**Kick-off: stationary walking exoskeleton for children**

Children's hospitals and rehabilitation clinics want to give children with weak or badly controlled legs many correct steps in one session, without two therapists moving the legs by hand. We will build a powered exoskeleton that stands in the therapy room and walks the child on the spot, feet off the floor. Expect 25 a year.

**Users.** Children 115 to 150 cm tall, up to 50 kg, several different ones a day. One therapist must refit the machine for the next child within 15 minutes, and choose how much weight the legs carry.

**Motion.** Walking at up to one stride in 3 s, plus stair and squat exercises. Hips move from 15° back to 90° forward, knees from straight to 90°, ankles 15° each way.

**Boarding.** The child boards sitting, no higher than 700 mm above the floor, and is then raised to walk. Raising or lowering takes at most 30 s. A child who puts full weight on one foot support while boarding must neither move it nor tip the machine.

**Safety.** IEC 60601-1 applies. With all power lost, the therapist must have the child down within 3 minutes. Mopping and spilt drinks must not reach live parts.

**Site.** It enters through a door 900 mm wide and 2 m high; small items may be taken off for that. It weighs no more than 150 kg and runs from an ordinary earthed 230 V socket.

**Cost.** A mid-priced product: clinics compare prices, but not at the expense of fit or safety.

**Making.** We have a general machine shop with sheet-metal work, assembly and some printing. Suppliers offer casting, forging, extrusion, moulding, gears, textiles, foam, coating and circuit boards.

The designer's answer:

## What a 50 kg child asks of the machine

Thigh and shank are each about 0.245 of body height, so 115 to 150 cm needs links of 282 to 368 mm. I make both adjustable from 275 to 375 mm.

Three load cases size the legs:

- **Leg held straight and level:** about 79 N m at the hip and 32 N m at the knee, child's leg included (estimates, to be tested).
- **Half the child's weight on a footplate:** 250 N × 0.12 m = 30 N m at the ankle.
- **Boarding on one footplate:** 500 N, 0.48 m ahead of the hip = 240 N m, and about 40 N m more from the leg's own weight. This need only be held, not lifted.

For speed, the knee bends 60° and straightens again in the 1.2 s swing of a 3 s stride. As a sine, that peaks at 30° × 2π / 1.2 = 157°/s.

## Four choices that set the layout

| Question | Chosen | Rejected, and why |
|---|---|---|
| Raising the child | Two columns, one each side | One mast behind the back. A tread 122 mm off centre twists it with 61 N m, and it must stand behind the electronics, so the child hangs further ahead of it. |
| Carrying body weight | Saddle from below | Overhead harness. A 150 cm child's head reaches about 1.8 m when raised, so the gantry would not pass a 2 m door upright. |
| Placing the joint motors | Along the link, through a bevel pair | Straight out from the joint. The hip unit would reach 208 mm from the link's centre, against about 100 mm. |
| Setting leg length | Screw and thumbwheel | Pin holes. Steps of 25 mm leave a joint up to 12.5 mm off the child's. |

## Lifting without racking

The hip axis travels from 685 to 1,080 mm above the floor. At the top, the longest leg with toes pointed down 20° clears the deck by about 50 mm. At the bottom, with the thigh level and the shank vertical, the foot hangs ahead of the deck, about 208 mm above the floor.

Child and moving parts weigh about 110 kg, or 1.1 kN; the lift is rated at 2 kN. Each column has a Tr20x4 screw, which is self-locking, and a 100 W gearmotor. A toothed belt under the base ties the screws together, so the carriage stays level and a crank in either screw turns both.

The guide blocks stand 110 mm apart. If one side takes the whole boarding moment, 500 N × 0.81 m, and half that of the carriage's own weight, each of its blocks bears about 4.7 kN; a 20 mm block carries over 15 kN. The carriage reaches out of each column only by a 12 mm fin, between rubber lips.

## Six joints from one pattern

| Joint | Motor | Ratio | Rated / peak | Speed | Brake at joint |
|---|---|---|---|---|---|
| Hip | 180 W | 91 × 3 | 80 / 95 N m | 90°/s | 328 N m |
| Knee | 150 W | 80 × 3 | 36 / 48 N m | 165°/s | 120 N m |
| Ankle | 60 W | 120 × 3 | 35 / 48 N m | 60°/s | 108 N m |

The hip motor gives 0.41 N m; × 273 × 0.72 efficiency = 80 N m. Its gearhead stands 120 N m at rest, or 360 N m through the bevel, so the brake and not the gearhead sets the holding limit.

Each pinion has its own double-row bearing, so the gearhead shaft carries torque alone. Both joint bearings enter from outside onto shoulders. The wheel's thrust therefore stays in its case and cannot spread the fork. The hip has a wider double-row bearing beside the wheel for the boarding load.

The hub is 7075. At 280 N m its key bears 28 kN / (44 × 2.5 mm) = 255 MPa, too near the yield of 6061. The bevel wheel has two keys, because one would bear about 590 MPa.

Two 6 mm pins in arc slots end the travel about 2° beyond the working range. At the hip's peak torque each takes 95 / (2 × 0.0325) = 1.5 kN.

Each handle stands on a 178 mm post. That leaves about 130 mm above a thigh at 100°, more than the 120 mm that ISO 13854 asks for an arm; a 78 mm post would leave about 34 mm, which can catch one. The post's two screws sit in a window milled through it, and a third pins the bar. Sitting down still runs only while a key is held, and the brake lever frees the leg. A small child's reach, and the room for its elbows inside the bars, are to be checked.

## Fitting the next child

Each link has two 5 mm plates round an acetal core, which slides on a T rail inside a 70 × 90 mm tube. At the longest setting 95 mm of rail is still engaged. A 45 mm thumbwheel turns an M10 screw; the full 100 mm takes 67 turns. A knob then clamps out the play.

The same wheel moves each hip 50 mm in or 10 mm out, after which four M8 screws clamp it. Footplates have three heights. The saddle has four, 9 mm apart, which set the share of weight on the legs. A 30 mm wide saddle replaces the 70 mm one for narrow hips.

## Pieces for 25 machines a year

This volume does not repay hard tooling, so most shapes start from stock, sheet or powder.

| Family | Material | Process and what it asks |
|---|---|---|
| Base rails and beams | 6063-T6 profile, 45 × 90 mm | Sawn, drilled, tapped; slots take the nuts |
| Hip arms, sleeves | 6063-T6 tube, 5 mm wall | Sawn, milled; 5.5 mm radii in the fork cuts |
| Column and link plates, foot cheeks | 6061-T6, 8 and 5 mm | Laser cut, then seats and threads machined |
| Carriage cheeks, hip saddles, gear cases | 6061-T6 | Milled |
| Deck, tray | 5052-H32, 3 mm | Laser cut and bent, 4 mm inside radius |
| Column covers, control box | DC01, S235 | Laser cut and bent, powder coated |
| Joint shafts, hubs | 42CrMo4, 7075-T6 | Turned; keyways milled or broached |
| Link cores, toe blocks | Acetal | Milled; the core runs on an anodised rail |
| Hoods, cuff shells, heel cups | PA12 | Powder printed; shells and cups have their screw bosses built in |
| Seat cushions | Self-skinning foam | Moulded, 2° draft |

Motors, gearheads, bevel gears, guides, lift screws, supply, drivers and touch panel are bought.

## Power, stops and cables

A medical 48 V, 1,600 W supply sits under the deck. The motors' peaks add up to 30 A, or 1,440 W. A battery takes over if the mains fail. Deck and sills close this bay from above on one gasket, and a lip shelters the inlet; the tray's vents open downward.

The six leg drivers ride behind the backrest, so one 14 mm loom crosses to the carriage instead of six sets of motor leads. Either stop button cuts the drives and sets the six leg brakes; sensors stay alive. Cable loops at each knee allow for bending and lengthening.

## Building and servicing it

1. Bolt up the base, lay gasket and sills, and fit the wired tray.
2. Build each column on the bench, then dowel and bolt it to its rail.
3. Lower the carriage onto the two fins; fit the belt with it level.
4. Build each leg from the hip outward and plug it onto its saddle.
5. Fit cuffs, footplates, backrest, seat and panel, then skirts, rear covers and deck.

With the carriage down, four screws free a column's rear cover and open nut, gearmotor and limit sensors. On the right, the spare saddle comes off first.

## Check against the brief

| Target | Verdict |
|---|---|
| 115 to 150 cm, 50 kg | Met on link length. Hip torque is about 79 of 80 N m at 150 cm, to be tested |
| Refit in 15 min | To be tested; hip width, footplates, cuffs and belts need hand tools |
| Choice of weight on the legs | Four saddle heights; the shares are to be tested |
| Stride in 3 s | Not shown. The knee's 157 of 165°/s rests on an assumed sine; its speed on a real gait curve, the ankle's at push-off and the torques in motion are to be worked out, then tested |
| Stair and squat exercises | Not shown with weight on the legs. With the thigh level, the hip's 80 N m less about 40 N m for the leg leaves 40 / 0.48 = 83 N on each footplate; depth and load of each exercise are to be worked out |
| Joint ranges | Hip -20 to 100° and ankle ±20° met. Knee reaches 100°, but **missed** with short links and the hip extended, where the controller holds it under 80° to clear the tie bar. More means moving the tie bar and its seat arm; does the buyer need it, when walking takes 60°? |
| Boarding at 700 mm | Met: 635 mm at the highest saddle setting |
| Raise or lower in 30 s | Met: 395 mm at 15 mm/s = 26 s, and about 1 s first to bend the legs for lowering |
| Full weight on one footplate | **Missed** on the hip's holding margin; the rest is to be tested. By calculation the hip brake just holds: 240 N m from the tread and about 40 N m from the leg's own weight, of 328 N m. The knee's holds too, about 60 of 120 N m, but the footplate's clamping is unproven: 500 N × 94 mm = 47 N m pulls on an M6 bolt and a hand-tightened knob, whose preload is to be worked out. A holding brake needs about 1.5 times its load, so hip brake and gearhead must hold 420 N m; bevel pair and keys are to be rechecked, and so is the fit, with 1 mm free beside the gearhead and 3 mm between drive and carriage beam |
| No tipping | Met by estimate: 129 N m tips, about 300 N m rights |
| Down in 3 min without power | To be tested: up to 99 crank turns from the very top, legs bent by hand |
| Door | Met on size: 823 mm wide with the panel off (two screws and its cable), 1.43 m high at most. It has no castors, so it needs a trolley |
| 150 kg | Estimated at 105 to 120 kg; to be weighed |
| 230 V socket | Met: about 8 A of the inlet's 10 A |
| Spills, IEC 60601-1 | **Missed** on spills: a drink can run through the control lid's open vents and the gap round its top to 48 V drivers, so the lid needs a drip hood and a seal. **Missed** on the feet, which only the controller keeps off the deck. The rest is to be tested |
| Mid price | Not costed; parts, labour and tooling are to be priced against rival machines |

These weak spots stay open:

- At the full 375 mm setting the level leg needs about 81 N m, just over the hip's rating; the brake holds it at rest. The motor's 95 N m peak covers it for a short time, which the controller must limit.
- The motors cannot lift a child standing on one footplate. Does the buyer want that for stair exercises? It would take larger drives at hip, knee and ankle.
- Only the controller, not a stop, keeps the feet off the deck. A contact edge under each foot, wired like the stop buttons, must cut the drives. Still to be worked out are its place, so that toe, sole and heel each land on it first, and its lead over ankle, knee and hip to the safety relay. It takes some of the 50 mm clearance, and its stopping distance is to be tested.

The model that follows does not yet have the stronger hip hold, the contact edges, or the control lid's drip hood and seal. All must be in it before we release it. The tie bar and the one-legged lift wait for your answer.

design.py (build123d, millimetres) builds the pieces and their assembly, and ends with product, the parts list, where each made piece names the folder of its shop programs. Its other words: bodies: what moves as one, the first standing still; joins: how the copies of a body hold; joints: a tree, each at 0 in the pose drawn; stops: copies that meet at the end of a range; couples: gears, screws, belts and cables; cables: drawn only; order: each copy with the way it comes from, and how far; show: about six seconds of the product at work; bends: pressed aside as the other moves; carries: the load of its use; yearly: how many are made in a year; spec: the ratings, loads, sizes and flows of such a product; drives: what moves each axis; tools: tool points with their payload. Part 1 of 5:

FILE: design.py
"""Stationary walking exoskeleton for children: deck, two lifting columns, backrest and two three-axis leg orthoses."""
import math
from collections import namedtuple
from contextlib import contextmanager

from build123d import *


# ---- Slotted profile and base. x to the child's left, -y forward, z up.
PROFILE_W, PROFILE_H, SLOT_PITCH = 45, 90, 22.5
SLOT_W, SLOT_LIP, CHAMBER_W, CHAMBER_H = 10, 3, 17, 7  # inside of the slots
CORE_D, CORE_BOSS_D, CAP_PEG_D = 6.8, 12, 8
BASE_W, BASE_L, CLEARANCE, END_CAP_T = 800, 770, 55, 4
RAIL_X, RAIL_Z, BASE_TOP = (BASE_W - PROFILE_W) / 2, CLEARANCE + PROFILE_H / 2, CLEARANCE + PROFILE_H
BEAM_L, DECK_FRONT, DECK_BACK, DECK_T = BASE_W - 2 * PROFILE_W, 180, BASE_L - END_CAP_T, 3
BEAM_YS = (DECK_FRONT + PROFILE_W / 2, 442.5, 682.5)  # middle and rear beams
FOOT_D, FOOT_H, FOOT_YS = 50, 16, (28, 742)
STEM_IN, STEM_TRAVEL, CONNECTOR_T = 21, 10, 2.5  # a foot's stem in the rail, its travel each way, the plates under the beam screws
DECK_SCREWS = [(side * RAIL_X, y) for side in (-1, 1) for y in (200, 410)] + [(0, BEAM_YS[0])] + [(x, y) for y in BEAM_YS[1:] for x in (-270, 0, 270)]
SILL_X, SILL_FRONT, SILL_SCREW_YS = 296, 438, (472, 600, 745)  # the deck comes off between the sills under the columns
# Deck and sills are the lid of the electrical bay. They lie on one gasket, which a strap also presses under each seam
GASKET_T, GASKET_FREE, DECK_SPACER_D, SEAL_WASHER_T = 1, 1.5, 20, 0.8
DECK_Z, DRIP_REACH, DRIP_FALL = BASE_TOP + GASKET_T, 10, 14  # the deck's rear lip is a roof over inlet and key switch
SEAM_W, SEAM_T, SEAM_PITCH, SEAM_SCREW_YS = 35, 4, 20, (500, 625, 723)
TRAY_RIM, RIM_SCREWS = 742, [(x, 750) for x in (-140, 0, 140)]
DECK_PORT, DECK_PORT_D, PORT_D, BEAM_PORT_X, KEY_PORT_X, BEAM_PORT_D = (334, 484), 32, 25, -200, -235, 14  # cable ways
PORT_SEATS = {"loom": (0, 7.5, 14), "motor": (0, -8, 6.5), "stop": (8, -5, 4), "sensors": (-8, -5, 4), "light": (-12, 1, 2.5)}  # place and size of each cable in a sill's port
TRAY_W, TRAY_T, TRAY_FRONT, TRAY_BACK, TRAY_SCREW_X = 700, 3, 420, 764, 320
INLET_AT, INLET_W, INLET_H, INLET_PITCH = (BEAM_PORT_X, TRAY_BACK, RAIL_Z), 48, 28, 60  # IEC 60320 C14 module
MAIN_SWITCH_X = -268
EAR_T, EAR_L, AISLE_Y, AISLE_W = 3, 10, 571, 32  # the units' fixing ears, and the cable aisle between their two rows
UNITS = {"Power supply": (300, 85, 41), "Battery": (110, 70, 70), "Logic converter": (70, 40, 30), "Safety relay": (100, 45, 70), "Contactor": (58, 45, 58),
         "Fuse block": (70, 40, 45), "Braking clamp": (56, 50, 30), "CAN hub": (40, 40, 24), "Servo driver": (50, 42, 24)}
TRAY_UNITS = {"supply": ("Power supply", -125, -1), "first contactor": ("Contactor", 80, -1), "second contactor": ("Contactor", 162, -1), "fuses": ("Fuse block", 249, -1),
              "converter": ("Logic converter", -290, 1), "battery": ("Battery", -125, 1), "relay": ("Safety relay", 3, 1), "hub": ("CAN hub", 95, 1),
              "right driver": ("Servo driver", 162, 1), "left driver": ("Servo driver", 234, 1), "clamp": ("Braking clamp", 310, 1)}  # unit, x and row

# ---- Columns, measured from the middle of a column's front edge, on the floor
COLUMN_Y, COLUMN_D, COLUMN_TOP, COLUMN_HALF = 440, 280, 1140, 27
COLUMN_X = BASE_W / 2 - COLUMN_HALF
PLATE_T, CASING_T, COVER_T, COVER_D, BAR_T = 8, 1.5, 1, 250, 15
BAR_FOOT = DECK_Z + DECK_T
BAR_POCKET_X, BAR_POCKET_L, BAR_POCKET_H = (-22, 8), 940, 11
BAR_MID, BAR_SCREWS = (BAR_FOOT + COLUMN_TOP) / 2, (-450, -150, 150, 450)
PLATE_BOLTS = [(y, RAIL_Z + k * SLOT_PITCH) for y in (50, 240) for k in (-1, 1)]
PLATE_DOWEL_D, PLATE_DOWEL_L, PLATE_DOWEL_YS = 10, 20, (25, 262)  # they stand the column square on its rail
PLATE_WINDOWS = [(ys, zs) for ys in ((38, 108), (166, 214)) for zs in ((175, 275), (335, 525), (595, 770), (800, 975), (1039, 1100))]  # behind the casing
CASING_SCREWS = [(y, z) for y in (25, COLUMN_D - 15) for z in (70, 600, 1110)]
SHELF_Z, SHELF_T, CAP_T, BLOCK_SCREW_YS = 295, 20, 15, (135, 232)
CAP_Z, SHELF_TOP = COLUMN_TOP - CAP_T, SHELF_Z + SHELF_T
BLOCK_SCREWS = [(y, z) for y in BLOCK_SCREW_YS for z in (SHELF_Z + SHELF_T / 2, CAP_Z + CAP_T / 2)]
LIGHT_Z, LIGHT_W = (330, 1136), 6
BUTTON_Y, BUTTON_HOLE, BUTTON_PANEL = 39, 22.5, 4  # IEC 60947-5-1 22 mm button
LIFT_DOWN, LIFT_UP, LIFT_LEAD, SCREW_Y, STOP_POST_Y, STOP_POST_D = 350, 45, 4, 196, 45, 22
GUIDE_Y, GUIDE_Z, GUIDE_L, GUIDE_H = 138, 500, 600, 30  # 20 mm profile rail
GUIDE_HOLES = [30 + 60 * k for k in range(10)]
GUIDE_BLOCK_HOLES = [(y, z) for y in (-16, 16) for z in (-18, 18)]
LIFT_BEARING, LIFT_BOX_H, SEAT_GRIP = (15, 35, 11), 55, 0.02  # 7202 below and 6202 above, in N7 seats
LIFT_SPIGOT_L, LIFT_KEY_L, LIFT_KEY_Z = 3, 40, 28
LIFT_MOTOR_HOLES = [(x, y) for x in (-19, 19) for y in (-22, 22)]
SWITCH_Y, SWITCH_LEAD, SWITCH_PITCH = 230, 3, 20  # the sensors switch 3 before the stops
# A toothed belt under the base ties the two lift screws together. Without power, a crank in the top of either lowers the child in up to 99 turns
TAIL_D, TAIL_FLAT, TAIL_Y, TAIL_PORT_D, TAIL_SPACER_L = 10, 4.5, COLUMN_Y + SCREW_Y, 20, 4
COUPLING_D, COUPLING_L, COUPLING_Z, COUPLING_PITCH = 25, 32, 274, 18
PULLEY_D, PULLEY_RIM_D, PULLEY_H, LIFT_BELT_W, LIFT_BELT_T = 33.9, 39, 16, 9, 1.7  # HTD 5M, 22 teeth
TAIL_BEARING, PULLEY_BOX_X, PULLEY_BOX_W, PULLEY_BOX_H, PULLEY_BOX_T, PULLEY_BOX_PITCH, BELT_TAKE_UP = (10, 19, 5), (-16, 26), 50, 28, 8, 68, 3
TAIL_SEAT, TAIL_SEAT_GRIP, TAIL_PLAY = TAIL_BEARING[2] + 0.5, 0.01, 0.02
TAIL_Z = CLEARANCE - TAIL_SEAT - TAIL_SPACER_L - PULLEY_H
GUARD_W, GUARD_H, GUARD_SCREWS = 54, 19, [(20.5, -19.5), (20.5, 19.5)]
CRANK_HEX, CRANK_SOCKET, CRANK_D, CRANK_R, CRANK_PORT_D, CRANK_AT, CRANK_CLIP_ZS, CRANK_CLIP_H = 8, 12, 10, 63, 16, (265, 170), (195, 222), 11
# The loom stays out of the lift screw's room: it is clipped along the plate behind the skirt, and climbs the plate's rear edge
LOOM_D, LOOM_Z, LOOM_CLIP_YS, LOOM_CLIP_ZS, PANEL_CLIP_Z, CLIP_ARM = PORT_SEATS["loom"][2], 215, (156, 228), (300, 590, 880), 1080, 14
SENSOR_CLIP_AT, SENSOR_CLIP_ZS = (156, 411), (490, 875)
COVER_Z, COVER_SCREW_YS = SHELF_Z + SHELF_T / 2, (24, 110, 156, 242)
COVER_SCREW_ZS, SKIRT_SCREW_Z = (COVER_Z + SHELF_T / 4, CAP_Z + CAP_T / 2), COVER_Z - SHELF_T / 4
SKIRT_ARCH, SKIRT_NOTCH = ((24, 90), 225), (8, 20)  # cable ways
# Only a fin of the carriage passes the cover, between two rubber lips; it stops 35 short of the slot's lower end and 30 short of its upper end
FIN_T, COVER_SLOT_W, COVER_SLOT_Z = 12, 16, (535, 1115)
LIP_W, LIP_T, LIP_L, RIB_W, RIB_T, RIB_SCREW_ZS = 20, 1.5, 748, 10, 8, (-365, -219, -73, 73, 219, 365)
COVER_SEAM, COVER_SLIDE = 0.4, 14.5  # the cover is parted along the slot: its rear half slides back from under the end plate and comes off

# ---- Carriage, measured from the columns' front at the height of the hips
HIP_X, HIP_Y, HIP_Z = 235, -190, 1035
CHEEK_T, END_T, END_GAP, END_BACK, FIN_GROOVE = 12, 15, 4, 152, 5  # the cheek runs inside its column, the end plate outside
CHEEK_X, END_FACE = COLUMN_HALF - GUIDE_H - CHEEK_T, -COLUMN_HALF - COVER_T - END_GAP
END_X = END_FACE - END_T
SPAN = 2 * (COLUMN_X + END_X)
CROSS_Y, CROSS_Z = 87.5, 40
CROSS_FRONT, CROSS_TOP = CROSS_Y - PROFILE_W / 2, CROSS_Z + PROFILE_H / 2
ROD_D, ROD_Y, ROD_Z = 16, 52, -80
TIE_W, TIE_H, TIE_Y, TIE_Z, TIE_PITCH, TIE_CLIP_X = 40, 15, 60, -107.5, 22, 45
TIE_FOOT, TIE_TOP = TIE_Z - TIE_H / 2, TIE_Z + TIE_H / 2
CHEEK_FOOT, GUIDE_BLOCK_ZS, STOP_ARM_Z, FIN_Z, FIN_SCREW_ZS = -160, (-130, -20), (-114, -84), (TIE_FOOT, 5), (-105, -72, -38, -5)
BOSS_Z, LIFT_NUT_D, LIFT_NUT_HOLES = (-30, 15), 30, [(15, -15), (-15, 15)]
NUT_SEAT_D, SCREW_FLOAT = LIFT_NUT_D + 0.5, 0.5  # the nut is lined up on its screw, whose top end floats
BEAM_DOWEL_D, BEAM_DOWELS = 8, [(-15, -37.5), (15, 37.5)]  # they take the twist of the carriage beam
SADDLE_Y, PLUG_L, HOOK_T, SADDLE_BOLT_X, PLUG_SCREW_Z, SADDLE_LEG_W = 40, 40, 12, 20, 33.5, 36
WIDTH_IN, WIDTH_OUT, COLLAR_D, COLLAR_L, WIDTH_STOP_L = 50, 10, 32, 36, 40
WIDTH_WHEEL_X, WIDTH_SCREW_Y, WIDTH_SCREW_Z, BRACKET_W, BRACKET_T, BRACKET_PITCH = 108, 139, CROSS_Z + SLOT_PITCH, 30, 4, 80
HOOK_END, WIDTH_NUT_L, WIDTH_NUT_PITCH, WIDTH_NUT_SEAT = CROSS_Y + PROFILE_W / 2 + 0.3, 44, 24, 18
BOX_HALF, BOX_FRONT, BOX_Z, BOX_T, BOX_BOLT_X = 93, -85, (-5, 255), 4, 126
BOX_INSIDE = BOX_FRONT + BOX_T
DRIVER_SEATS = [(x, z) for x in (-42, 42) for z in (45, 95, 145)]
CONTROLLER_W, CONTROLLER_H, CONTROLLER_Z, BOARD_T, STANDOFF_L = 110, 56, 205, 1.6, 10
CONTROLLER_HOLES = [(x, y) for x in (-50, 50) for y in (-23, 23)]
LID_SCREWS, FLOOR_SCREWS, FLOOR_T, LID_PORTS, LID_PORT_Y = [(-40, 246), (44, 110)], [(-55, 4), (38, 4)], 3, (-55, 0, 55), 15
BACK_W, BACK_H, BACK_R, BACK_Z, BACK_T, CUSHION_T, SKIN_T = 236, 380, 40, 160, 6, 25, 1
BACK_SCREWS = [(x, z) for x in (-72, 72) for z in (12, 238)]
BELT_W, BELT_D, BELT_R, WEBBING_T, PAD_T, STRAP_W = 284, 215, 92, 2, 8, 50
BELT_Y = BOX_FRONT - BACK_T - CUSHION_T - SKIN_T - BELT_D / 2
WAIST_W, TRUNK_PAD_Z, BELTS = 25, (135, 250), [("Waist", 152.5), ("Chest", 215), ("Chest", 290)]
BELT_STEP, BELT_DROPS = 25, 4  # for small children the belts and their bars are screwed on up to four holes lower
BELT_HOLES, BELT_BAR_X, BELT_BAR_Z, BELT_BAR_W, BELT_BAR_T = {"Waist": (0,), "Chest": (-BELT_STEP / 2, BELT_STEP / 2)}, 106, (138, 317), 16, 5
# A soft saddle shares the child's weight with the footplates; its height sets the share. The small one goes on when the hips are set in
Seat = namedtuple("Seat", "nose width flare back_w")  # flare: where it begins to widen, behind the thighs' path
SEATS = {"Seat": Seat(-265, 70, -175, 136), "Small seat": Seat(-240, 30, -152, 82)}
SEAT_BACK, SEAT_TOP, SEAT_R, SEAT_EDGE_R, SEAT_INSET, SEAT_DRAFT, SEAT_SCREW_YS = -110, -68, 15, 12, 8, 2, (-214, -172, -130)
SEAT_STEP, SEAT_STEPS, SEAT_PIN_AT, SEAT_HANGER_Z = 9, (-1, 0, 1, 2), (-96, -68), -18  # the seat lies 77 to 50 under the hip axis
BLADE_T, BLADE_FRONT, BLADE_H, BLADE_EYE = 12, -106, 25, (-95, -118)
PANEL_BEND_X, PANEL_SLOPE, PANEL_L, PANEL_Y, PANEL_T = 187, 49, 150, (5, 195), 5
PANEL_SCREW_YS, PANEL_MID, HOUSING = (85, 160), 84, (130, 190, 46)
PANEL_HOLES, PANEL_WINDOW, PANEL_KEYS = [(x, y) for x in (-56, 56) for y in (-86, 86)], (94, 154), (-39, -13, 13, 39)
HATCH_W, HATCH_H, HATCH_Y, HATCH_PITCH = 60, 32, -68, 46  # the keys' leads are plugged in behind it
HANDLE_D, HANDLE_WALL, HANDLE_RISE, HANDLE_BEND_R, HANDLE_RUN, HANDLE_REACH = 22, 3, 17, 60, 185, 315
POST_W, POST_L, POST_H, POST_BORE_Z, POST_AT, POST_PITCH = 34, 60, 178, 160, 80, 24  # the grip stays 123 above a thigh at its stop; an arm needs 120
GRIP_D, GRIP_L, GRIP_BORE = 32, 255, 21.3
NUT_PLATE_T, POST_WINDOW, HANDLE_SEAT = 8, (35, 131), POST_H - 3  # two screws in the window hold the post, and a third pins the bar

# ---- Links, measured from a joint's axis: z up the link, y to the back
THIGH, SHANK, LINK_RANGE = 365, 365, (275, 375)  # the settings suit children of 112 to 153 cm
POSE = {"right": (2, 6, 0), "left": (32, 33, 5)}  # flexion of hip, knee and ankle
# The controller reads the four link lengths. With short links and the hip extended, it keeps the knee under 80, clear of the tie bar.
RANGES = {"hip": (-20, 100), "knee": (0, 100), "ankle": (-20, 20)}
TUBE_W, TUBE_D, TUBE_WALL, TUBE_R, SLEEVE_L = 70, 90, 5, 4, 190
WALL_X, WALL_Y, ARM_L = TUBE_W / 2, TUBE_D / 2, SADDLE_Y - HIP_Y
FRONT_CUT, BACK_CUT, HIP_BACK_CUT = 18, 80, 95  # the back walls end a finger's room, 25, from the next link
SOCKET_W, SOCKET_D, SOCKET_R = 61.5, 81.5, 5.5  # the hip arm's bore is milled to size for the saddle's plug
LINK_T, LINK_L, LINK_PLAY, SIDE_PLAY = 5, 215, 0.8, 1  # the plates clear the raw tube: the core runs on a T rail
SLIDE_Z, SLIDE_HEAD_W, SLIDE_STEM_W, SLIDE_T, SLIDE_PLAY, SLIDE_SCREW_ZS = (95, 255), 32, 22, 8, 0.08, (104, 139, 174)
PACK_X, LINK_R = WALL_X - TUBE_WALL - SIDE_PLAY, WALL_Y - TUBE_WALL - LINK_PLAY
GAP_X = PACK_X - LINK_T
HUB_D, HUB_SPIGOT_D, HUB_CIRCLE, HUB_WAIST_D, HUB_WAIST_L = 54, 30, 44, 34, 33
STOP_R, STOP_ANGLE, STOP_D, STOP_L, OVERTRAVEL = 32.5, 50, 6, 16, 1.5
CORE_SCREWS, CORE_TOP, CORE_TAIL_Y, CORE_BACK = [(0, -47), (0, -149), (13, -200)], -38, 6, 39.5
CORE_WINDOW_W, CORE_WINDOW_Z, CORE_GROOVE_Z, CORE_GROOVE_H = 10, (-130, -88), (-62, -57), 3
LINK_NUT_D, LINK_NUT_Z, LINK_NUT_FLOAT, THRUST_T = 16, -144, 0.6, 1.6
SET_SCREW_Y, SET_LEAD, SET_SCREW_TOP, WHEEL_Z, LUG_T = -27, 1.5, 245, (75, 103), 14
WHEEL_PLAY = 1.5  # at short settings the thumbwheel turns between the link's plates
WHEEL_END_PLAY = 0.5  # between its lugs, so that it still turns with the thickest thrust washers
WHEEL_D = 2 * (GAP_X - WHEEL_PLAY)
YOKE_Z = (WHEEL_Z[0] - LUG_T, WHEEL_Z[1] + LUG_T)
YOKE_SCREWS = [(x, z) for x in (-12, 12) for z in (YOKE_Z[0] + 6, YOKE_Z[1] - 6)]
LOCK_X, LOCK_Z, LOCK_L, STOP_SCREW_L = 14, 166, 10, 25  # the rail's top screw reaches into a closed groove of the core
GAUGE_X, GAUGE_Z, GAUGE_L, GAUGE_H, GAUGE_PITCH = -18, 135, 108, 8, 80  # the sensor that reads a link's length
PLUG_BOX_Y, PLUG_BOX_Z, PLUG_BOX_PITCH, PLUG_BOX_H = 33, 140, 56, 20
CONDUIT_Z = PLUG_BOX_Z - 14  # the knee conduit's socket in both plug boxes; its loop behind the shank bends on four diameters at every setting
ANKLE_LOOPS = {"right": (62, 135, 270), "left": (92, 180, 250)}  # the ankle motors' leads are of one length, so the loop stands further out behind the bent knee
LIMB_X, CUFF_ARM_T, CUFF_TIP_T, CUFF_ARM_W, SHELL_PITCH = 123, 10, 6, 32, 24
CUFF_SCREW_YS, CUFF_SETTING = (6, 26), 30  # a cuff slides back from where it is drawn, until the limb lies on the joints' axes
SHELL_T, SHELL_H = 4, STRAP_W + 10
Cuff = namedtuple("Cuff", "r y z pad_h arm_z buckle")  # buckle: how far round from the back, by the inner side
# The straps are drawn let out, and are pulled in round a small child's legs. The calf cuff is measured from the knee, which it keeps clear of.
CUFFS = {"Thigh": Cuff(76, -44, 98, 100, 98, 180), "Calf": Cuff(60, -30, -149, 80, -149, 180), "Ankle": Cuff(52, -25, 50, 70, 57, 90)}
HANGER_OFFSET, HANGER_T, HANGER_W, HANGER_PAD_Z = 10, 8, 36, (-115, -75)
HANGER_SCREWS = [(y, z) for y in (-10, 10) for z in (-105, -85)]
KNEE_CLIP_AT = (0, -76)
PELVIC_SCREW_ZS, PELVIC_X, PELVIC_PAD, PELVIC_DROP = (58, 82), 57, (150, 110, 15), 35
FOOT_BOTTOM, TOE_Y, TOE_R, SOLE_Z, SOLE_T, SOLE_W, SOLE_Y = -97, -128, 19, -60, 6, 104, (-165, 62)
TOE_SCREWS, TOE_BOLT, FOOT_KNOB_AT = [(y, FOOT_BOTTOM + TOE_R) for y in (TOE_Y + TOE_R, -38)], (-85, -73), (8, -73)
FOOT_BOLTS, FOOT_SPACER_D, SOLE_NECK, SOLE_SCREW_YS = [TOE_BOLT, FOOT_KNOB_AT], 10, (-93, 36), (-62, -32, -2, 28)
# Bolt and knob go into one of three pairs of holes, which set the sole 60, 52 or 44 under the ankle axis and bring the heel forward
SOLE_STEP, SOLE_SETTINGS, SOLE_BLOCK_T, SOLE_BLOCK_H, SOLE_BLOCK_ARCH = (5, 8), 3, 30, 36, ((-68, 1), 14)
SOLE_BUMPERS, BUMPER_D, BUMPER_H = [(x, y) for x in (-36, 36) for y in (-140, -60, 10)], 20, 10
HEEL_R, HEEL_T, HEEL_H, HEEL_Y, HEEL_FRONT, HEEL_SCREWS = 46, 4, 35, 8, -72, [(-38, -28), (38, -28), (0, 46)]
INSTEP_AT, INSTEP_TILT, INSTEP_LEG, INSTEP_W, INSTEP_HOLE = (-50, SOLE_Z + 17), 57, 20, 38, 12

# ---- Joint module, all but its hood: z outward along the axis, y up the link
SHAFT_D, KEY_W, HUB_KEY_L, WHEEL_KEY_L = 20, 6, 50, 25  # DIN 6885 keys; two drive each wheel
SHAFT_PLAY, SHAFT_GRIP = 0.03, 0.01  # hub, outer bearing and wheel slide on and are clamped by the nut; the bearing at the head is pressed
JOINT_BEARING, SHIM_T, THIN_SHIM_T, PILOT_D = (20, 37, 9), 2, 1, 48  # 6904; the thick shims are picked from 1.7 to 2.3 to suit the tube and take up the end play
BEARING_Z = PACK_X + SHIM_T
BEARING_END = BEARING_Z + JOINT_BEARING[2]
# Both bearings go in from outside, onto shoulders at the spigots' ends, so the wheel's thrust stays in its case and cannot spread the fork
SPIGOT_Z, CASE_BEARING_Z = WALL_X - TUBE_WALL, BEARING_Z + THIN_SHIM_T
CASE_SCREWS = [(32, 0), (0, 32), (-32, 0), (0, -32)]
MAGNET, MAGNET_HOLDER = (6, 3), (14, 6)
WHEEL_SEAT, WHEEL_KEY_Z, SHAFT_END, SHAFT_HEAD = (42, 69), 54.5, 79, (25, 3)
BEVEL_RATIO, PROFILE_SHIFT, BACKLASH, CASE_WALL, CASE_RIM_Z = 3, 0.35, 0.12, 3.5, 52
MOTOR_PILOT_L, MOTOR_FLANGE_T, BRAKE_L, ENCODER_L, CIRCLIP_T = 4, 6, 18, 9, {17: 1, 25: 1.2}
PINION_FLOAT = 0.2  # room between the pinion's bearing and the case's shoulder, so that the gearhead always seats on its flange
# A bevel stage. Its pinion turns in a double-row bearing of its own, 3203 or 3205, so that the gearhead's shaft carries torque alone.
# The bearing beside the hip's wheel is a 3004, for the 7 kN of a child who steps on a footplate; the wheel is dished over it.
Stage = namedtuple("Stage", "case hood gear axle axle_bearing module teeth face apex_z inside_r nose bearing bearing_y gear_d motor_d shaft_d shaft_l key_w taper outside room")
LEG_STAGE = Stage("Gear case", "Drive hood", "Bevel", "Joint", JOINT_BEARING, 2, 12, 12, 60, 38.5, 24, (17, 40, 17.5), 41, 40, 40, 10, 22, 3, 0,
                  [(35, 48, -48, 92, 14), (55, 47.5, -47, 92, 14), (76, 41, -28, 89, 14), (87, 32, -2, 82, 12)],  # the hood: z, half width, bottom, top, corner
                  [(34, 45.5, -45.5, 89.5, 12), (54.5, 45, -44.5, 89.5, 12), (74.5, 38.5, -25.5, 86.5, 12), (84, 31, -4, 80, 10)])
HIP_STAGE = Stage("Hip case", "Hip hood", "Hip", "Hip", (20, 42, 16), 2.5, 13, 17, 66, 51, 31, (25, 52, 20.6), 54, 60, 52, 16, 28, 5, 10,
                  [(35, 59, -58.5, 108, 14), (59, 58.5, -57.5, 108, 14), (85, 52, -36, 105, 14), (100, 42, 2, 99, 12)],
                  [(34, 56.5, -56, 105.5, 12), (58.5, 56, -55, 105.5, 12), (83.5, 49.5, -33.5, 102.5, 12), (97, 41, 0, 97, 10)])
Drive = namedtuple("Drive", "stage watts rpm ratio gear_rated gear_static brake gear_l motor_l rated peak speed gear_grams grams brake_grams")
# The motors give 0.41, 0.22 and 0.14 N m; three planetary stages and the bevel pass 72% of it. Rated and peak torque and speed are at the joint.
# At the rated torque the flanks bear 1010 MPa at the hip and 1080 at knee and ankle; the drivers keep the peak under the gearheads' rating
DRIVES = {"hip": Drive(HIP_STAGE, 180, 4200, 91, 40, 120, 1.2, 70, 76, 80, 95, 90, 1300, 820, 150),
          "knee": Drive(LEG_STAGE, 150, 6600, 80, 20, 40, 0.5, 62, 50, 36, 48, 165, 400, 350, 90),
          "ankle": Drive(LEG_STAGE, 60, 4000, 120, 18, 36, 0.3, 62, 44, 35, 48, 60, 400, 260, 90)}
FLANGE_D, FLANGE_T, SENSOR_CAP_H, SENSOR_L, SENSOR_W, SENSOR_PITCH, SENSOR_TURN = 78, 11, 9, 64, 30, 54, 45

# ---- Screws
PITCH = {3: 0.5, 4: 0.7, 5: 0.8, 6: 1, 8: 1.25, 10: 1.5}
TAP_DRILL = {3: 2.5, 4: 3.3, 5: 4.2, 6: 5, 8: 6.8, 10: 8.5}
CLEAR = {3: 3.4, 4: 4.5, 5: 5.5, 6: 6.6, 8: 9, 10: 11}
COUNTERBORE, SPANNER = {5: 9.5, 6: 11, 8: 14.5}, {5: 8}
CAP_HEAD, BUTTON_HEAD, HEX_KEY = {3: 5.5, 4: 7, 5: 8.5, 6: 10, 8: 13}, {3: 5.7, 4: 7.6, 5: 9.5, 6: 10.5, 8: 14}, {3: 2, 4: 2.5, 5: 3, 6: 4, 8: 5}
TAPPING_D, TAPPING_L, TAPPING_PILOT = 4.2, 16, 3.3

# ---- Edges
EDGE_BREAK = 0.3  # on the cut edges of sheets that are too large to tumble; they are drawn square

X, Y, Z = Vector(1, 0, 0), Vector(0, 1, 0), Vector(0, 0, 1)
SIDES = {"right": -1, "left": 1}
ALU, PROFILE_ALU, SHEET_ALU, STAINLESS, ACETAL = "aluminium 6061-T6", "aluminium 6063-T6", "aluminium 5052-H32", "stainless steel 304", "acetal (POM)"
GEAR_STEEL = "case-hardening steel 16MnCr5"
SILVER, POLISHED, BLACK, BLUE = "aluminium", "polished aluminium", "#17181b anodised", "#1c62b8 anodised"
BLACK_PAINT, DARK = "#17181b paint", "#24272e paint"
BLACK_PLASTIC, BLUE_PLASTIC, GREY_FOAM, WEBBING = "black plastic", "#1c62b8 plastic", "#96989a plastic", "black fabric"

# ======== Features ========
PIECES, MAKERS = {}, {}
Bore = namedtuple("Bore", "kind at way d depth through")
BORES = []  # the hole table of the piece that was built last
UP = (Align.CENTER, Align.CENTER, Align.MIN)


def listed(name, **entry):
    def note(maker):
        PIECES[name], MAKERS[name] = entry, maker
        return maker
    return note


def made(name, material, finish, **more):
    return listed(name, folder=name.lower().replace(" ", "_"), material=material, finish=finish, **more)


def bought(name, article, finish=None, grams=None, **more):
    return listed(name, bought=article, **({"finish": finish, "grams": grams} if finish else {}), **more)


def build(maker):
    """A piece and its hole table."""
    BORES.clear()
    return maker(), list(BORES)


def mirrored(maker):
    with BuildPart() as part:
        add(maker())
        mirror(about=Plane.YZ, mode=Mode.REPLACE)
    BORES[:] = [b._replace(at=Vector(-b.at.X, b.at.Y, b.at.Z), way=Vector(-b.way.X, b.way.Y, b.way.Z)) for b in BORES]
    return part.part


def facing(at, way, across=None):
    return Plane(origin=Vector(at), x_dir=across, z_dir=way).location


def block(xs, ys, zs, mode=Mode.ADD):
    with Locations(tuple(sum(span) / 2 for span in (xs, ys, zs))):
        Box(*(abs(b - a) for a, b in (xs, ys, zs)), mode=mode)


def rods(points, way, d, length, mode=Mode.ADD):
    with Locations(*[facing(p, way) for p in points]):
        Cylinder(d / 2, length, align=UP, mode=mode)


def disc(d, z0, z1, mode=Mode.ADD):
    rods([(0, 0, min(z0, z1))], Z, d, abs(z1 - z0), mode)


def drill(points, way, d, depth, through=True, kind="drill"):
    rods(points, way, d, depth, Mode.SUBTRACT)
    BORES.extend(Bore(kind, Vector(p), way, d, depth, through) for p in points)


def ream(points, way, d, depth, through=True, lead_in=0.4):
    """A reamed or bored seat with its lead-in."""
    drill(points, way, d, depth, through, "ream")
    countersink(points, way, d + 2 * lead_in, d)


def tap(points, way, size, depth, through=False):
    drill(points, way, size, depth, through, "tap")
    if not through:
        rods(points, way, TAP_DRILL[size], depth + 2.5 * PITCH[size], Mode.SUBTRACT)


def countersink(points, way, d, hole):
    with Locations(*[facing(p, way) for p in points]):
        Cone(d / 2, hole / 2, (d - hole) / 2, align=UP, mode=Mode.SUBTRACT)
    BORES.extend(Bore("sink", Vector(p), way, d, (d - hole) / 2, False) for p in points)


def sunk(points, way, size, depth):
    """Holes for ISO 10642 screws."""
    drill(points, way, CLEAR[size], depth)
    countersink(points, way, round(2.24 * size, 1), CLEAR[size])


def counterbored(points, way, size, head, depth):
    """Holes for ISO 4762 screws."""
    drill(points, way, COUNTERBORE[size], head, False, "flat")
    drill(points, way, CLEAR[size], depth)


def stud(at, way, size, length):
    """A male thread on a bought part."""
    rods([at], way, size, length)
    BORES.append(Bore("stud", Vector(at), way, size, length, False))


def outline(corners, plane=Plane.XY):
    """A face through corners (u, v) or (u, v, radius)."""
    points, runs, edges = [Vector(*c[:2]) for c in corners], [], []
    for k, (corner, at) in enumerate(zip(corners, points)):
        back, on = (points[k - 1] - at).normalized(), (points[(k + 1) % len(points)] - at).normalized()
        r, half = corner[2] if len(corner) > 2 else 0, math.radians(back.get_angle(on)) / 2
        runs.append((at + back * (r / math.tan(half)), at + (back + on).normalized() * (r / math.sin(half) - r), at + on * (r / math.tan(half))) if r else (at,))
    for before, run in zip(runs[-1:] + runs, runs):
        if (run[0] - before[-1]).length > 1e-6:
            edges.append(Edge.make_line(before[-1], run[0]))
        if len(run) > 1:
            edges.append(Edge.make_three_point_arc(*run))
    return plane * Face(Wire(edges))


def prism(corners, plane, start, end, mode=Mode.ADD):
    extrude(outline(corners, plane.offset(start)), end - start, dir=plane.z_dir, mode=mode)


def turned(corners, mode=Mode.ADD):
    """A body of revolution about z through corners (radius, z)."""
    revolve(outline(corners, Plane.XZ), Axis.Z, mode=mode)


def oblong(us, vs, r=0):
    return [(us[0], vs[0], r), (us[1], vs[0], r), (us[1], vs[1], r), (us[0], vs[1], r)]


def about(size, middle=0):
    return middle - size / 2, middle + size / 2


def folded(path, t):
    """The section of a sheet whose middle runs through path: ends (u, v), bends (u, v, inside radius)."""
    points, faces = [Vector(*c[:2]) for c in path], {1: [], -1: []}
    ways = [(b - a).normalized() for a, b in zip(points, points[1:])]
    for corner, at, come, go in zip(path, points, ways[:1] + ways, ways + ways[-1:]):
        mitre = Z.cross(come + go) * (t / 2 / (1 + come.dot(go)))
        for side, face in faces.items():
            spot = at + mitre * side
            face.append((spot.X, spot.Y, corner[2] + t * (come.cross(go).Z * side < 0) if len(corner) > 2 else 0))
    return faces[1] + faces[-1][::-1]


def hoop(w, d, r, t):
    """The middle line of a band w by d outside, with outside corners r; its ends meet at +y."""
    u, v = (w - t) / 2, (d - t) / 2
    return [(0.25, v), (u, v, r - t), (u, -v, r - t), (-u, -v, r - t), (-u, v, r - t), (-0.25, v)]


def ring(bore, d, t):
    with BuildPart() as part:
        disc(d, 0, t)
        disc(bore, 0, t, Mode.SUBTRACT)
    return part.part


def polar(r, angle):
    return r * math.cos(math.radians(angle)), r * math.sin(math.radians(angle))


ZX = Plane.ZX  # sketches (z, x), extruded along y

# ======== Base ========
SLOTS = [(side * PROFILE_W / 2, k * SLOT_PITCH, -90 * side) for side in (-1, 1) for k in (-1, 0, 1)] + [(0, PROFILE_H / 2, 0), (0, -PROFILE_H / 2, 180)]
CORES = [(0, -SLOT_PITCH), (0, SLOT_PITCH)]


def profile_section(heavy=False):
    with BuildSketch() as section:
        RectangleRounded(PROFILE_W, PROFILE_H, 2)
        RectangleRounded(21, 66, 2, mode=Mode.SUBTRACT)
        if heavy:
            with GridLocations(*(2 * v for v in BEAM_DOWELS[1]), 2, 2):
                Circle(CORE_D / 2, mode=Mode.SUBTRACT)
        else:
            with GridLocations(31, 77, 2, 2):
                RectangleRounded(9, 8, 1.5, mode=Mode.SUBTRACT)
        with Locations(*CORES):
            Rectangle(23, 2.4)
            Circle(CORE_BOSS_D / 2)
            Circle(CORE_D / 2, mode=Mode.SUBTRACT)
        with Locations(*[Pos(u, v) * Rot(0, 0, turn) for u, v, turn in SLOTS]):
            Rectangle(SLOT_W, 2 * SLOT_LIP + 1, mode=Mode.SUBTRACT)
            with Locations((0, -SLOT_LIP - CHAMBER_H / 2)):
                RectangleRounded(CHAMBER_W, CHAMBER_H, 0.5, mode=Mode.SUBTRACT)
    return section.sketch


def beam(length, port=False, heavy=False):
    with BuildPart() as part:
        extrude(profile_section(heavy), length / 2, both=True)
        for end in (-1, 1):
            tap([(u, v, end * length / 2) for u, v in CORES], Z * -end, 8, 22)
            if heavy:
                drill([(u, v, end * length / 2) for u, v in BEAM_DOWELS], Z * -end, BEAM_DOWEL_D, 16, False, "ream")
        if port:
            drill([(PROFILE_W / 2, 0, z) for z in (BEAM_PORT_X, KEY_PORT_X)], -X, BEAM_PORT_D, PROFILE_W)
    return part.part


@made("Side rail", PROFILE_ALU, SILVER)
def make_side_rail():
    with BuildPart() as part:
        extrude(profile_section(), BASE_L - 2 * END_CAP_T)
        drill([(PROFILE_W / 2, v, y - END_CAP_T) for y in BEAM_YS for _, v in CORES], -X, 6, PROFILE_W)  # key holes to the beam screws
        drill([(PROFILE_W / 2, 0, COLUMN_Y + y - END_CAP_T) for y in PLATE_DOWEL_YS], -X, PLATE_DOWEL_D + 0.1, PROFILE_W, kind="ream")
        drill([(0, -PROFILE_H / 2, y - END_CAP_T) for y in FOOT_YS], Y, CLEAR[10], STEM_IN + STEM_TRAVEL + 1)  # room for the feet's stems
        drill([(0, PROFILE_H / 2, TAIL_Y - END_CAP_T)], -Y, TAIL_PORT_D, PROFILE_H)
        for z, way in ((0, Z), (BASE_L - 2 * END_CAP_T, -Z)):
            drill([(u, v, z) for u, v in CORES], way, CAP_PEG_D, 12, False, "ream")
    return part.part


@made("Front beam", PROFILE_ALU, SILVER)
def make_front_beam():
    return beam(BEAM_L)


@made("Rear beam", PROFILE_ALU, SILVER)
def make_rear_beam():
    return beam(BEAM_L, port=True)


@made("Carriage beam", PROFILE_ALU, SILVER)
def make_carriage_beam():
    return beam(SPAN, heavy=True)


def slot_strip(length):
    half = [(SLOT_W / 2, 0), (SLOT_W / 2, -SLOT_LIP), (SLOT_W / 2 + 0.4, -SLOT_LIP), (SLOT_W / 2 - 0.2, -5.5), (SLOT_W / 2 - 1, -5.5), (SLOT_W / 2 - 1, -1)]
    with BuildPart() as part:
        prism(half + [(-u, v) for u, v in half[::-1]], Plane.XY, 0, length)
    return part.part


@made("Beam strip", "PVC", BLACK_PLASTIC, flexible=True)
def make_beam_strip():
    return slot_strip(BEAM_L - 1)


@made("Rail strip", "PVC", BLACK_PLASTIC, flexible=True)
def make_rail_strip():
    return slot_strip(COLUMN_Y - END_CAP_T - 1)


@made("Toe strip", "PVC", BLACK_PLASTIC, flexible=True)
def make_toe_strip():
    return slot_strip(DECK_FRONT - END_CAP_T - 1)


@bought("End cap", "end cap for 45 x 90 profile", BLACK_PLASTIC, 18, material="PA6")
def make_end_cap():
    with BuildPart() as part:
        prism(oblong(about(PROFILE_W), about(PROFILE_H), 2), Plane.XY, 0, END_CAP_T)
        chamfer(part.edges().group_by(Axis.Z)[-1], 1)
        rods(CORES, -Z, CAP_PEG_D + 0.08, 10)
    return part.part


def slot_nut(size, pitch=0):
    with BuildPart() as part:
        block(about(20 + pitch), about(CHAMBER_W - 1), (-SLOT_LIP - 6, -SLOT_LIP))
        if size < SLOT_W:
            block(about(20 + pitch), about(SLOT_W - 0.4), (-SLOT_LIP, -1))
        top = -1 if size < SLOT_W else -SLOT_LIP
        tap([(x, 0, top) for x in set(about(pitch))], -Z, size, SLOT_LIP + 6 + top, True)
    return part.part


for thread in (4, 6, 8, 10):
    bought(f"Slot nut M{thread}", f"T-slot nut M{thread} with spring ball and earthing teeth, for 10 mm slot", "zinc steel", 14, material="mild steel S235")(lambda size=thread: slot_nut(size))
bought("Slot bar", "double T-slot nut 2 x M8 for 10 mm slot", "zinc steel", 46, material="mild steel S235")(lambda: slot_nut(8, 2 * SADDLE_BOLT_X))


@bought("Connector plate", "plate of the M8 standard connector for 10 mm slot", "zinc steel", 9, material="steel C45")
def make_connector_plate():  # it spreads a beam screw's load along the slot's lips
    with BuildPart() as part:
        prism(oblong(about(32), about(CHAMBER_W - 1.2), 1), Plane.XY, 0, CONNECTOR_T)
        drill([(0, 0)], Z, 8.4, CONNECTOR_T)
    return part.part


@bought("Foot pad", "levelling foot 50 mm, M10", BLACK_PLASTIC, 22, material="PA6")
def make_foot_pad():
    with BuildPart() as part:
        turned([(0, 0), (FOOT_D / 2, 0), (FOOT_D / 2, 7, 2), (10, FOOT_H), (5, FOOT_H), (5, 6), (0, 6)])
    return part.part


@bought("Foot stem", "levelling foot 50 mm, M10", "zinc steel", 38, material="mild steel S235")
def make_foot_stem():
    with BuildPart() as part:
        disc(10, 6, FOOT_H)
        with BuildSketch(Plane.XY.offset(FOOT_H)):
            RegularPolygon(6.5, 6, major_radius=False)
        extrude(amount=6)
        stud((0, 0, FOOT_H + 6), Z, 10, CLEARANCE + STEM_IN - FOOT_H - 6)
    return part.part


DECK_PATH = [(DECK_FRONT, DECK_T / 2), (DECK_BACK + DRIP_REACH, DECK_T / 2, 4), (DECK_BACK + DRIP_REACH + DRIP_FALL, DECK_T / 2 - DRIP_FALL)]
SILL_SCREWS = [(side * RAIL_X, y) for side in (-1, 1) for y in SILL_SCREW_YS]
DECK_SEAM_SCREWS, SILL_SEAM_SCREWS = ([(side * x, y) for side in (-1, 1) for y in SEAM_SCREW_YS] for x in about(SEAM_PITCH, SILL_X))
BAYS = list(zip([y + PROFILE_W / 2 for y in BEAM_YS], [*(y - PROFILE_W / 2 for y in BEAM_YS[1:]), TRAY_RIM]))  # the rooms behind the three beams


@made("Deck", SHEET_ALU, "#97999d anodised")
def make_deck():
    half = [(BASE_W / 2 - 0.5, DECK_FRONT, 3), (BASE_W / 2 - 0.5, SILL_FRONT - 0.6, 1), (SILL_X - 0.6, SILL_FRONT - 0.6, 2), (SILL_X - 0.6, DECK_PATH[-1][0] + DECK_T, 0)]
    with BuildPart() as part:
        prism(folded(DECK_PATH, DECK_T), Plane.YZ, *about(BASE_W))
        prism(half + [(-x, y, r) for x, y, r in half[::-1]], Plane.XY, -2 * DRIP_FALL, DECK_T, Mode.INTERSECT)
        fillet(part.edges().filter_by(Axis((0, 0, 0), Y + Z)).group_by(Axis.Y)[-1], 5)
        drill(DECK_SCREWS, Z, CLEAR[6], DECK_T)
        drill([DECK_BOND_AT, *DECK_SEAM_SCREWS, *RIM_SCREWS], Z, CLEAR[4], DECK_T)
    return part.part


@made("Sill", SHEET_ALU, "#97999d anodised")
def make_sill():  # turned over for the right side
    with BuildPart() as part:
        prism(oblong((SILL_X, BASE_W / 2 - 0.5), (SILL_FRONT, DECK_BACK), 2), Plane.XY, 0, DECK_T)
        drill([(x, y) for x, y in SILL_SCREWS if x > 0], Z, CLEAR[6], DECK_T)
        drill([(x, y) for x, y in SILL_SEAM_SCREWS if x > 0], Z, CLEAR[4], DECK_T)
        drill([DECK_PORT], Z, DECK_PORT_D, DECK_T)
        drill([(COLUMN_X, TAIL_Y)], Z, TAIL_D + BELT_TAKE_UP, DECK_T)
    return part.part


@made("Deck gasket", "foam", "black rubber")
def make_deck_gasket():  # closed-cell and self-adhesive; drawn as cut
    inner, outer = about(SEAM_W, SILL_X)
    windows = [(about(BEAM_L), BAYS[0])] + [(xs, ys) for ys in BAYS[1:] for xs in ((-BEAM_L / 2, -outer), (-inner, inner), (outer, BEAM_L / 2))]
    with BuildPart() as part:
        prism(oblong(about(BASE_W - 3), (DECK_FRONT + 1, TRAY_BACK), 3), Plane.XY, 0, GASKET_FREE)
        for xs, ys in windows:
            prism(oblong(xs, ys, 3), Plane.XY, 0, GASKET_FREE, Mode.SUBTRACT)
        drill([*DECK_SCREWS, *SILL_SCREWS, *((x, TAIL_Y) for x in about(2 * COLUMN_X))], Z, DECK_SPACER_D + 1, GASKET_FREE)
        drill(DECK_SEAM_SCREWS + SILL_SEAM_SCREWS + RIM_SCREWS, Z, CLEAR[4], GASKET_FREE)
    return part.part


def seam_strap(front, back):
    with BuildPart() as part:
        prism(oblong(about(SEAM_W), (front + 0.5, back - 0.5), 2), Plane.XY, -SEAM_T, 0)
        tap([(x, y) for x in about(SEAM_PITCH) for y in SEAM_SCREW_YS if front < y < back], -Z, 4, SEAM_T, True)
    return part.part


@made("Seam strap", SHEET_ALU, SILVER)
def make_seam_strap():
    return seam_strap(*BAYS[1])


@made("Rear seam strap", SHEET_ALU, SILVER)
def make_rear_seam_strap():
    return seam_strap(*BAYS[2])


bought("Deck spacer", "wide washer 6.4 x 20 x 1", "stainless steel", 2.2, material=STAINLESS)(lambda: ring(6.4, DECK_SPACER_D, GASKET_T))  # it sets the gasket's squeeze
bought("Sealing washer", "NYLON M4")(lambda: ring(4.3, 9, SEAL_WASHER_T))


def entry_plate(cables):
    """Its membrane is pierced for each cable, and grips it."""
    r = DECK_PORT_D / 2
    with BuildPart() as part:
        turned([(0, -2), (r, -2), (r + 1.5, 0), (r, 0), (r, DECK_T), (r + 3, DECK_T), (r + 1, DECK_T + 3), (0, DECK_T + 3)])
        for x, y, d in (PORT_SEATS[name] for name in cables):
            drill([(x, y, -2)], Z, d, DECK_T + 5)
    return part.part


bought("Entry plate left", "membrane cable entry plate 32 mm IP66, five cables", "black rubber", 8, material="rubber EPDM")(lambda: entry_plate(PORT_SEATS))
bought("Entry plate right", "membrane cable entry plate 32 mm IP66, four cables", "black rubber", 8,
       material="rubber EPDM")(lambda: mirrored(lambda: entry_plate(name for name in PORT_SEATS if name != "loom")))


@bought("Grommet", "grommet 25 x 21 for 3 mm sheet", "black rubber", 2, material="rubber EPDM")
def make_grommet():
    r = PORT_D / 2
    with BuildPart() as part:
        turned([(r - 2, -2), (r, -2), (r + 1.5, 0), (r, 0), (r, FLOOR_T), (r + 1.5, FLOOR_T), (r, FLOOR_T + 2), (r - 2, FLOOR_T + 2)])
    return part.part


@bought("Beam bush", "snap-in nylon cable bush 14 x 45", BLACK_PLASTIC, 3, material="PA6")
def make_beam_bush():
    r = BEAM_PORT_D / 2
    with BuildPart() as part:
        turned([(r - 1.2, 1.5), (r + 2.5, 1.5), (r + 2.5, 0), (r - 0.05, 0), (r - 0.05, -PROFILE_W), (r + 0.3, -PROFILE_W), (r - 0.4, -PROFILE_W - 2), (r - 1.2, -PROFILE_W - 2)])
        block(about(2), about(20), (-PROFILE_W - 2, 14 - PROFILE_W), Mode.SUBTRACT)
    return part.part


TRAY_PATH = [(TRAY_FRONT, -TRAY_T / 2), (TRAY_BACK - TRAY_T / 2, -TRAY_T / 2, 4), (TRAY_BACK - TRAY_T / 2, PROFILE_H - TRAY_T / 2, 4), (TRAY_RIM, PROFILE_H - TRAY_T / 2)]
TRAY_SCREWS = [(side * TRAY_SCREW_X, y) for side in (-1, 1) for y in BEAM_YS[1:]]


def ears(name, place=Pos()):
    return [(place * Pos(x, 0, 0)).position for x in about(UNITS[name][0] + EAR_L)]


def tray_seat(role):
    """Where a unit stands on the tray, with its plugs toward the aisle."""
    name, x, row = TRAY_UNITS[role]
    return Pos(x, AISLE_Y + row * (AISLE_W + UNITS[name][1]) / 2) * Rot(0, 0, 90 - 90 * row)

@made("Tray", SHEET_ALU, SILVER)
def make_tray():
    x, y, z = INLET_AT[0], TRAY_BACK, INLET_AT[2] - CLEARANCE
    with BuildPart() as part:
        prism(folded(TRAY_PATH, TRAY_T), Plane.YZ, *about(TRAY_W))
        block(about(INLET_W + 0.6, x), (y - TRAY_T, y), about(INLET_H + 0.6, z), Mode.SUBTRACT)
        tap([(u, y, z) for u in about(INLET_PITCH, x)], -Y, 3, TRAY_T, True)
        drill(TRAY_SCREWS, -Z, CLEAR[6], TRAY_T)
        drill([(MAIN_SWITCH_X, y, z)], -Y, BUTTON_HOLE, TRAY_T)
        tap([p for role, (name, *_) in TRAY_UNITS.items() for p in ears(name, tray_seat(role))], -Z, 3, TRAY_T, True)
        tap([EARTH_AT, BOND_AT, *((x, y, PROFILE_H) for x, y in RIM_SCREWS)], -Z, 4, TRAY_T, True)
        with Locations((0, AISLE_Y)), GridLocations(12, 1, 54, 1):
            Box(4, AISLE_W, 2 * TRAY_T, mode=Mode.SUBTRACT)  # vents
    return part.part


EARTH_AT, BOND_AT, FRAME_BOND_X, DECK_BOND_AT = (-140, 730), (-100, 730), -50, (0, 735)  # earth screws


def electrical_unit(name):
    length, width, height = UNITS[name]
    with BuildPart() as part:
        prism(oblong(about(length), about(width), 2), Plane.XY, 0, height)
        block(about(length + 2 * EAR_L), about(min(width - 6, 40)), (0, EAR_T))
        block(about(length - 10), (-width / 2, 10 - width / 2), (height - 8, height), Mode.SUBTRACT)  # ledge of the keyed plugs
        drill(ears(name), Z, CLEAR[3], EAR_T)
    return part.part


for unit, article, colour, mass in [
        ("Power supply", "enclosed medical power supply 230 V to 48 V 1600 W, current-limited", "zinc steel", 1600),
        ("Battery", "backup battery pack 48 V 2.5 Ah with charger, protection, thermistor, changeover, output relay and fuses of 35 A and 3 A", BLACK_PLASTIC, 900),
        ("Logic converter", "DC converter 48 V to 24 V 72 W, five outputs with 1 A fuses and one with 2 A", "light grey plastic", 130),
        ("Safety relay", "two-channel safety relay 24 V 2 W", "#d8b81c plastic", 220),
        ("Contactor", "DC contactor 48 V 40 A, coil 24 V", "light grey plastic", 190),
        ("Fuse block", "blade fuse block 58 V with negative bus, fuses of 2 x 15 A, 10 A and 2 x 5 A", BLACK_PLASTIC, 90),
        ("Braking clamp", "shunt regulator 56 V 100 W", SILVER, 130),
        ("CAN hub", "passive CAN hub 24 V 1 A, keyed ports with enable line", "light grey plastic", 35),
        ("Servo driver", "CAN servo driver 48 V 10 A with loop-through terminals, separate logic supply, enable input and brake output", "dark grey plastic", 70)]:
    bought(unit, article, colour, mass)(lambda name=unit: electrical_unit(name))


@bought("Mains inlet", "IEC C14 inlet 230 V 10 A with switch, fuses and filter", BLACK_PLASTIC, 90)
def make_mains_inlet():
    with BuildPart() as part:
        prism(oblong(about(INLET_PITCH + 10), about(INLET_H + 6), 4), Plane.XY, 0, EAR_T)
        block(about(INLET_W), about(INLET_H), (-40, 0))
        block((-21, 3), about(17), (-14, EAR_T), Mode.SUBTRACT)
        block((10, 20), about(18), (EAR_T, EAR_T + 3))
        drill([(x, 0) for x in about(INLET_PITCH)], Z, CLEAR[3], EAR_T)
    return part.part


@bought("Mains plug", "earthed mains plug CEE 7/7 230 V 16 A", BLACK_PLASTIC, 45)
def make_mains_plug():
    with BuildPart() as part:
        turned([(0, 0), (6, 0), (8, 14), (18, 22), (18, 55), (0, 55)])
        rods([(x, 0, 55) for x in about(19)], Z, 4.8, 19)
    return part.part


@bought("Toothed washer", "toothed lock washer DIN 6798 A 4.3", "zinc steel", 0.12, material="spring steel")
def make_toothed_washer():
    with BuildPart() as part:
        disc(8, 0, 0.5)
        with PolarLocations(4, 10):
            Box(2, 0.6, 2, mode=Mode.SUBTRACT)
        drill([(0, 0)], Z, 4.3, 0.5)
    return part.part


@bought("Slot washer", "wide washer 4.3 x 20 x 1", "zinc steel", 2.3, material="mild steel S235")
def make_slot_washer():  # it bridges a slot under a tag or clip
    with BuildPart() as part:
        disc(20, 0, 1)
        drill([(0, 0)], Z, 4.3, 1)
    return part.part


def cable_clip(d):
    """Its screw stands at the origin, and its eye runs along y."""
    eye = [(CLIP_ARM, -5, d / 2 + 1.5)]
    with BuildPart() as part:
        block((-5, CLIP_ARM), about(10), (0, 2))
        rods(eye, Y, d + 2.8, 10)
        rods(eye, Y, d, 10, Mode.SUBTRACT)
        drill([(0, 0)], Z, CLEAR[4], 2)
    return part.part


for bundle in (4, 10, 14):
    bought(f"Cable clip {bundle}", f"nylon P-clip cable clamp {bundle} mm", BLACK_PLASTIC, 1, material="PA6")(lambda d=bundle: cable_clip(d))


@bought("Earth tag", "ring terminal M4 for 1.5 mm2", "brass", 1, material="copper")
def make_earth_tag():
    with BuildPart() as part:
        prism(oblong((-16, 4.5), about(9), 4), Plane.XY, 0, 1)
        block((-16, -9), about(4), (0, 4))
        drill([(0, 0)], Z, 4.3, 1)
    return part.part


# ======== Columns ========
PLATE_OUTLINE = oblong((0, COLUMN_D), (CLEARANCE, COLUMN_TOP), 3)
PLATE_FACE = COLUMN_HALF + PLATE_T
STOP_POSTS = [(STOP_POST_Y, HIP_Z + STOP_ARM_Z[0] - LIFT_DOWN - STOP_POST_D / 2), (STOP_POST_Y, HIP_Z + STOP_ARM_Z[1] + LIFT_UP + STOP_POST_D / 2)]
SWITCH_ZS = (HIP_Z + BOSS_Z[0] - LIFT_DOWN + SWITCH_LEAD, HIP_Z + BOSS_Z[1] + LIFT_UP - SWITCH_LEAD)
SWITCH_SCREWS = [(SWITCH_Y, z) for middle in SWITCH_ZS for z in about(SWITCH_PITCH, middle)]
LOOM_CLIPS, SENSOR_CLIPS = [(y, LOOM_Z - CLIP_ARM) for y in LOOM_CLIP_YS], [(SWITCH_Y - 1 + CLIP_ARM, z) for z in SENSOR_CLIP_ZS]
CRANK_CLIPS, EDGE_X = [(CRANK_AT[0], z) for z in CRANK_CLIP_ZS], COLUMN_HALF + PLATE_T / 2


@made("Column plate left", ALU, SILVER)
def make_column_plate_left():
    with BuildPart() as part:
        prism(PLATE_OUTLINE, Plane.YZ, COLUMN_HALF, PLATE_FACE)
        for ys, zs in PLATE_WINDOWS:
            prism(oblong(ys, zs, 15), Plane.YZ, COLUMN_HALF, PLATE_FACE, Mode.SUBTRACT)
        sunk([(PLATE_FACE, y, z) for y, z in PLATE_BOLTS + STOP_POSTS], -X, 8, PLATE_T)
        drill([(PLATE_FACE, y, RAIL_Z) for y in PLATE_DOWEL_YS], -X, PLATE_DOWEL_D, PLATE_T, kind="ream")
        sunk([(PLATE_FACE, y, z) for y, z in BLOCK_SCREWS], -X, 6, PLATE_T)
        sunk([(PLATE_FACE, BAR_T / 2, BAR_MID + z) for z in BAR_SCREWS], -X, 5, PLATE_T)
        tap([(PLATE_FACE, GUIDE_Y, GUIDE_Z + z) for z in GUIDE_HOLES], -X, 5, PLATE_T, True)
        tap([(PLATE_FACE, y, z) for y, z in (*CASING_SCREWS, *LOOM_CLIPS, SENSOR_CLIP_AT, *SENSOR_CLIPS, *CRANK_CLIPS)], -X, 4, PLATE_T, True)
        tap([(EDGE_X, COLUMN_D, z) for z in (*LOOM_CLIP_ZS, PANEL_CLIP_Z)], -Y, 4, 10)
        tap([(PLATE_FACE, y, z) for y, z in SWITCH_SCREWS], -X, 3, PLATE_T, True)
    return part.part


@made("Column plate right", ALU, SILVER)
def make_column_plate_right():
    return mirrored(make_column_plate_left)


@made("Column casing", SHEET_ALU, SILVER)
def make_column_casing():
    with BuildPart() as part:
        prism(PLATE_OUTLINE, Plane.YZ, *about(CASING_T))
        drill([(CASING_T / 2, y, z) for y, z in CASING_SCREWS], -X, CLEAR[4], CASING_T)
    return part.part


@made("Front bar", ALU, DARK)
def make_front_bar():
    with BuildPart() as part:
        block((-COLUMN_HALF - COVER_T, COLUMN_HALF), about(BAR_T), about(COLUMN_TOP - BAR_FOOT))
        prism(oblong(about(BAR_POCKET_L), BAR_POCKET_X, 9), ZX, BAR_T / 2 - BAR_POCKET_H, BAR_T / 2, Mode.SUBTRACT)
        tap([(COLUMN_HALF, 0, z) for z in BAR_SCREWS], -X, 5, 14)
    return part.part


COVER_PATH = [(-COLUMN_HALF - COVER_T / 2, BAR_T + 0.5), (-COLUMN_HALF - COVER_T / 2, COVER_D - COVER_T / 2, 1), (COLUMN_HALF - 0.5, COVER_D - COVER_T / 2)]
REAR_COVER_PATH = [(COVER_PATH[0][0], GUIDE_Y + COVER_SEAM / 2), *COVER_PATH[1:]]
RIB_Y, LIP_Z = LIP_W - RIB_W / 2, CAP_Z - 2 - LIP_L / 2
RIB_SCREWS = {half: [(GUIDE_Y + half * RIB_Y, LIP_Z + z) for z in RIB_SCREW_ZS] for half in (-1, 1)}  # front and rear half
COVER_SCREWS = {half: [(y, z) for y in COVER_SCREW_YS for z in COVER_SCREW_ZS if half * (y - GUIDE_Y) > 0] for half in (-1, 1)}


def cover_holes(half):
    prism(oblong(about(COVER_SLOT_W, GUIDE_Y), COVER_SLOT_Z, 6), Plane.YZ, -COLUMN_HALF - COVER_T, -COLUMN_HALF, Mode.SUBTRACT)
    drill([(-COLUMN_HALF, y, z) for y, z in COVER_SCREWS[half]], -X, CLEAR[4], COVER_T)
    drill([(-COLUMN_HALF, y, z) for y, z in RIB_SCREWS[half]], -X, CLEAR[3], COVER_T)


@made("Front cover", "steel DC01", DARK)
def make_front_cover():
    with BuildPart() as part:
        block((-COLUMN_HALF - COVER_T, -COLUMN_HALF), (COVER_PATH[0][1], GUIDE_Y - COVER_SEAM / 2), (COVER_Z, COLUMN_TOP))
        cover_holes(-1)
    return part.part


@made("Column cover left", "steel DC01", DARK)
def make_column_cover_left():  # four screws free it; behind it lie screw, nut, gearmotor and limit sensors
    with BuildPart() as part:
        prism(folded(REAR_COVER_PATH, COVER_T), Plane.XY, COVER_Z, COLUMN_TOP)
        cover_holes(1)
    return part.part


@made("Column cover right", "steel DC01", DARK)
def make_column_cover_right():
    return mirrored(make_column_cover_left)
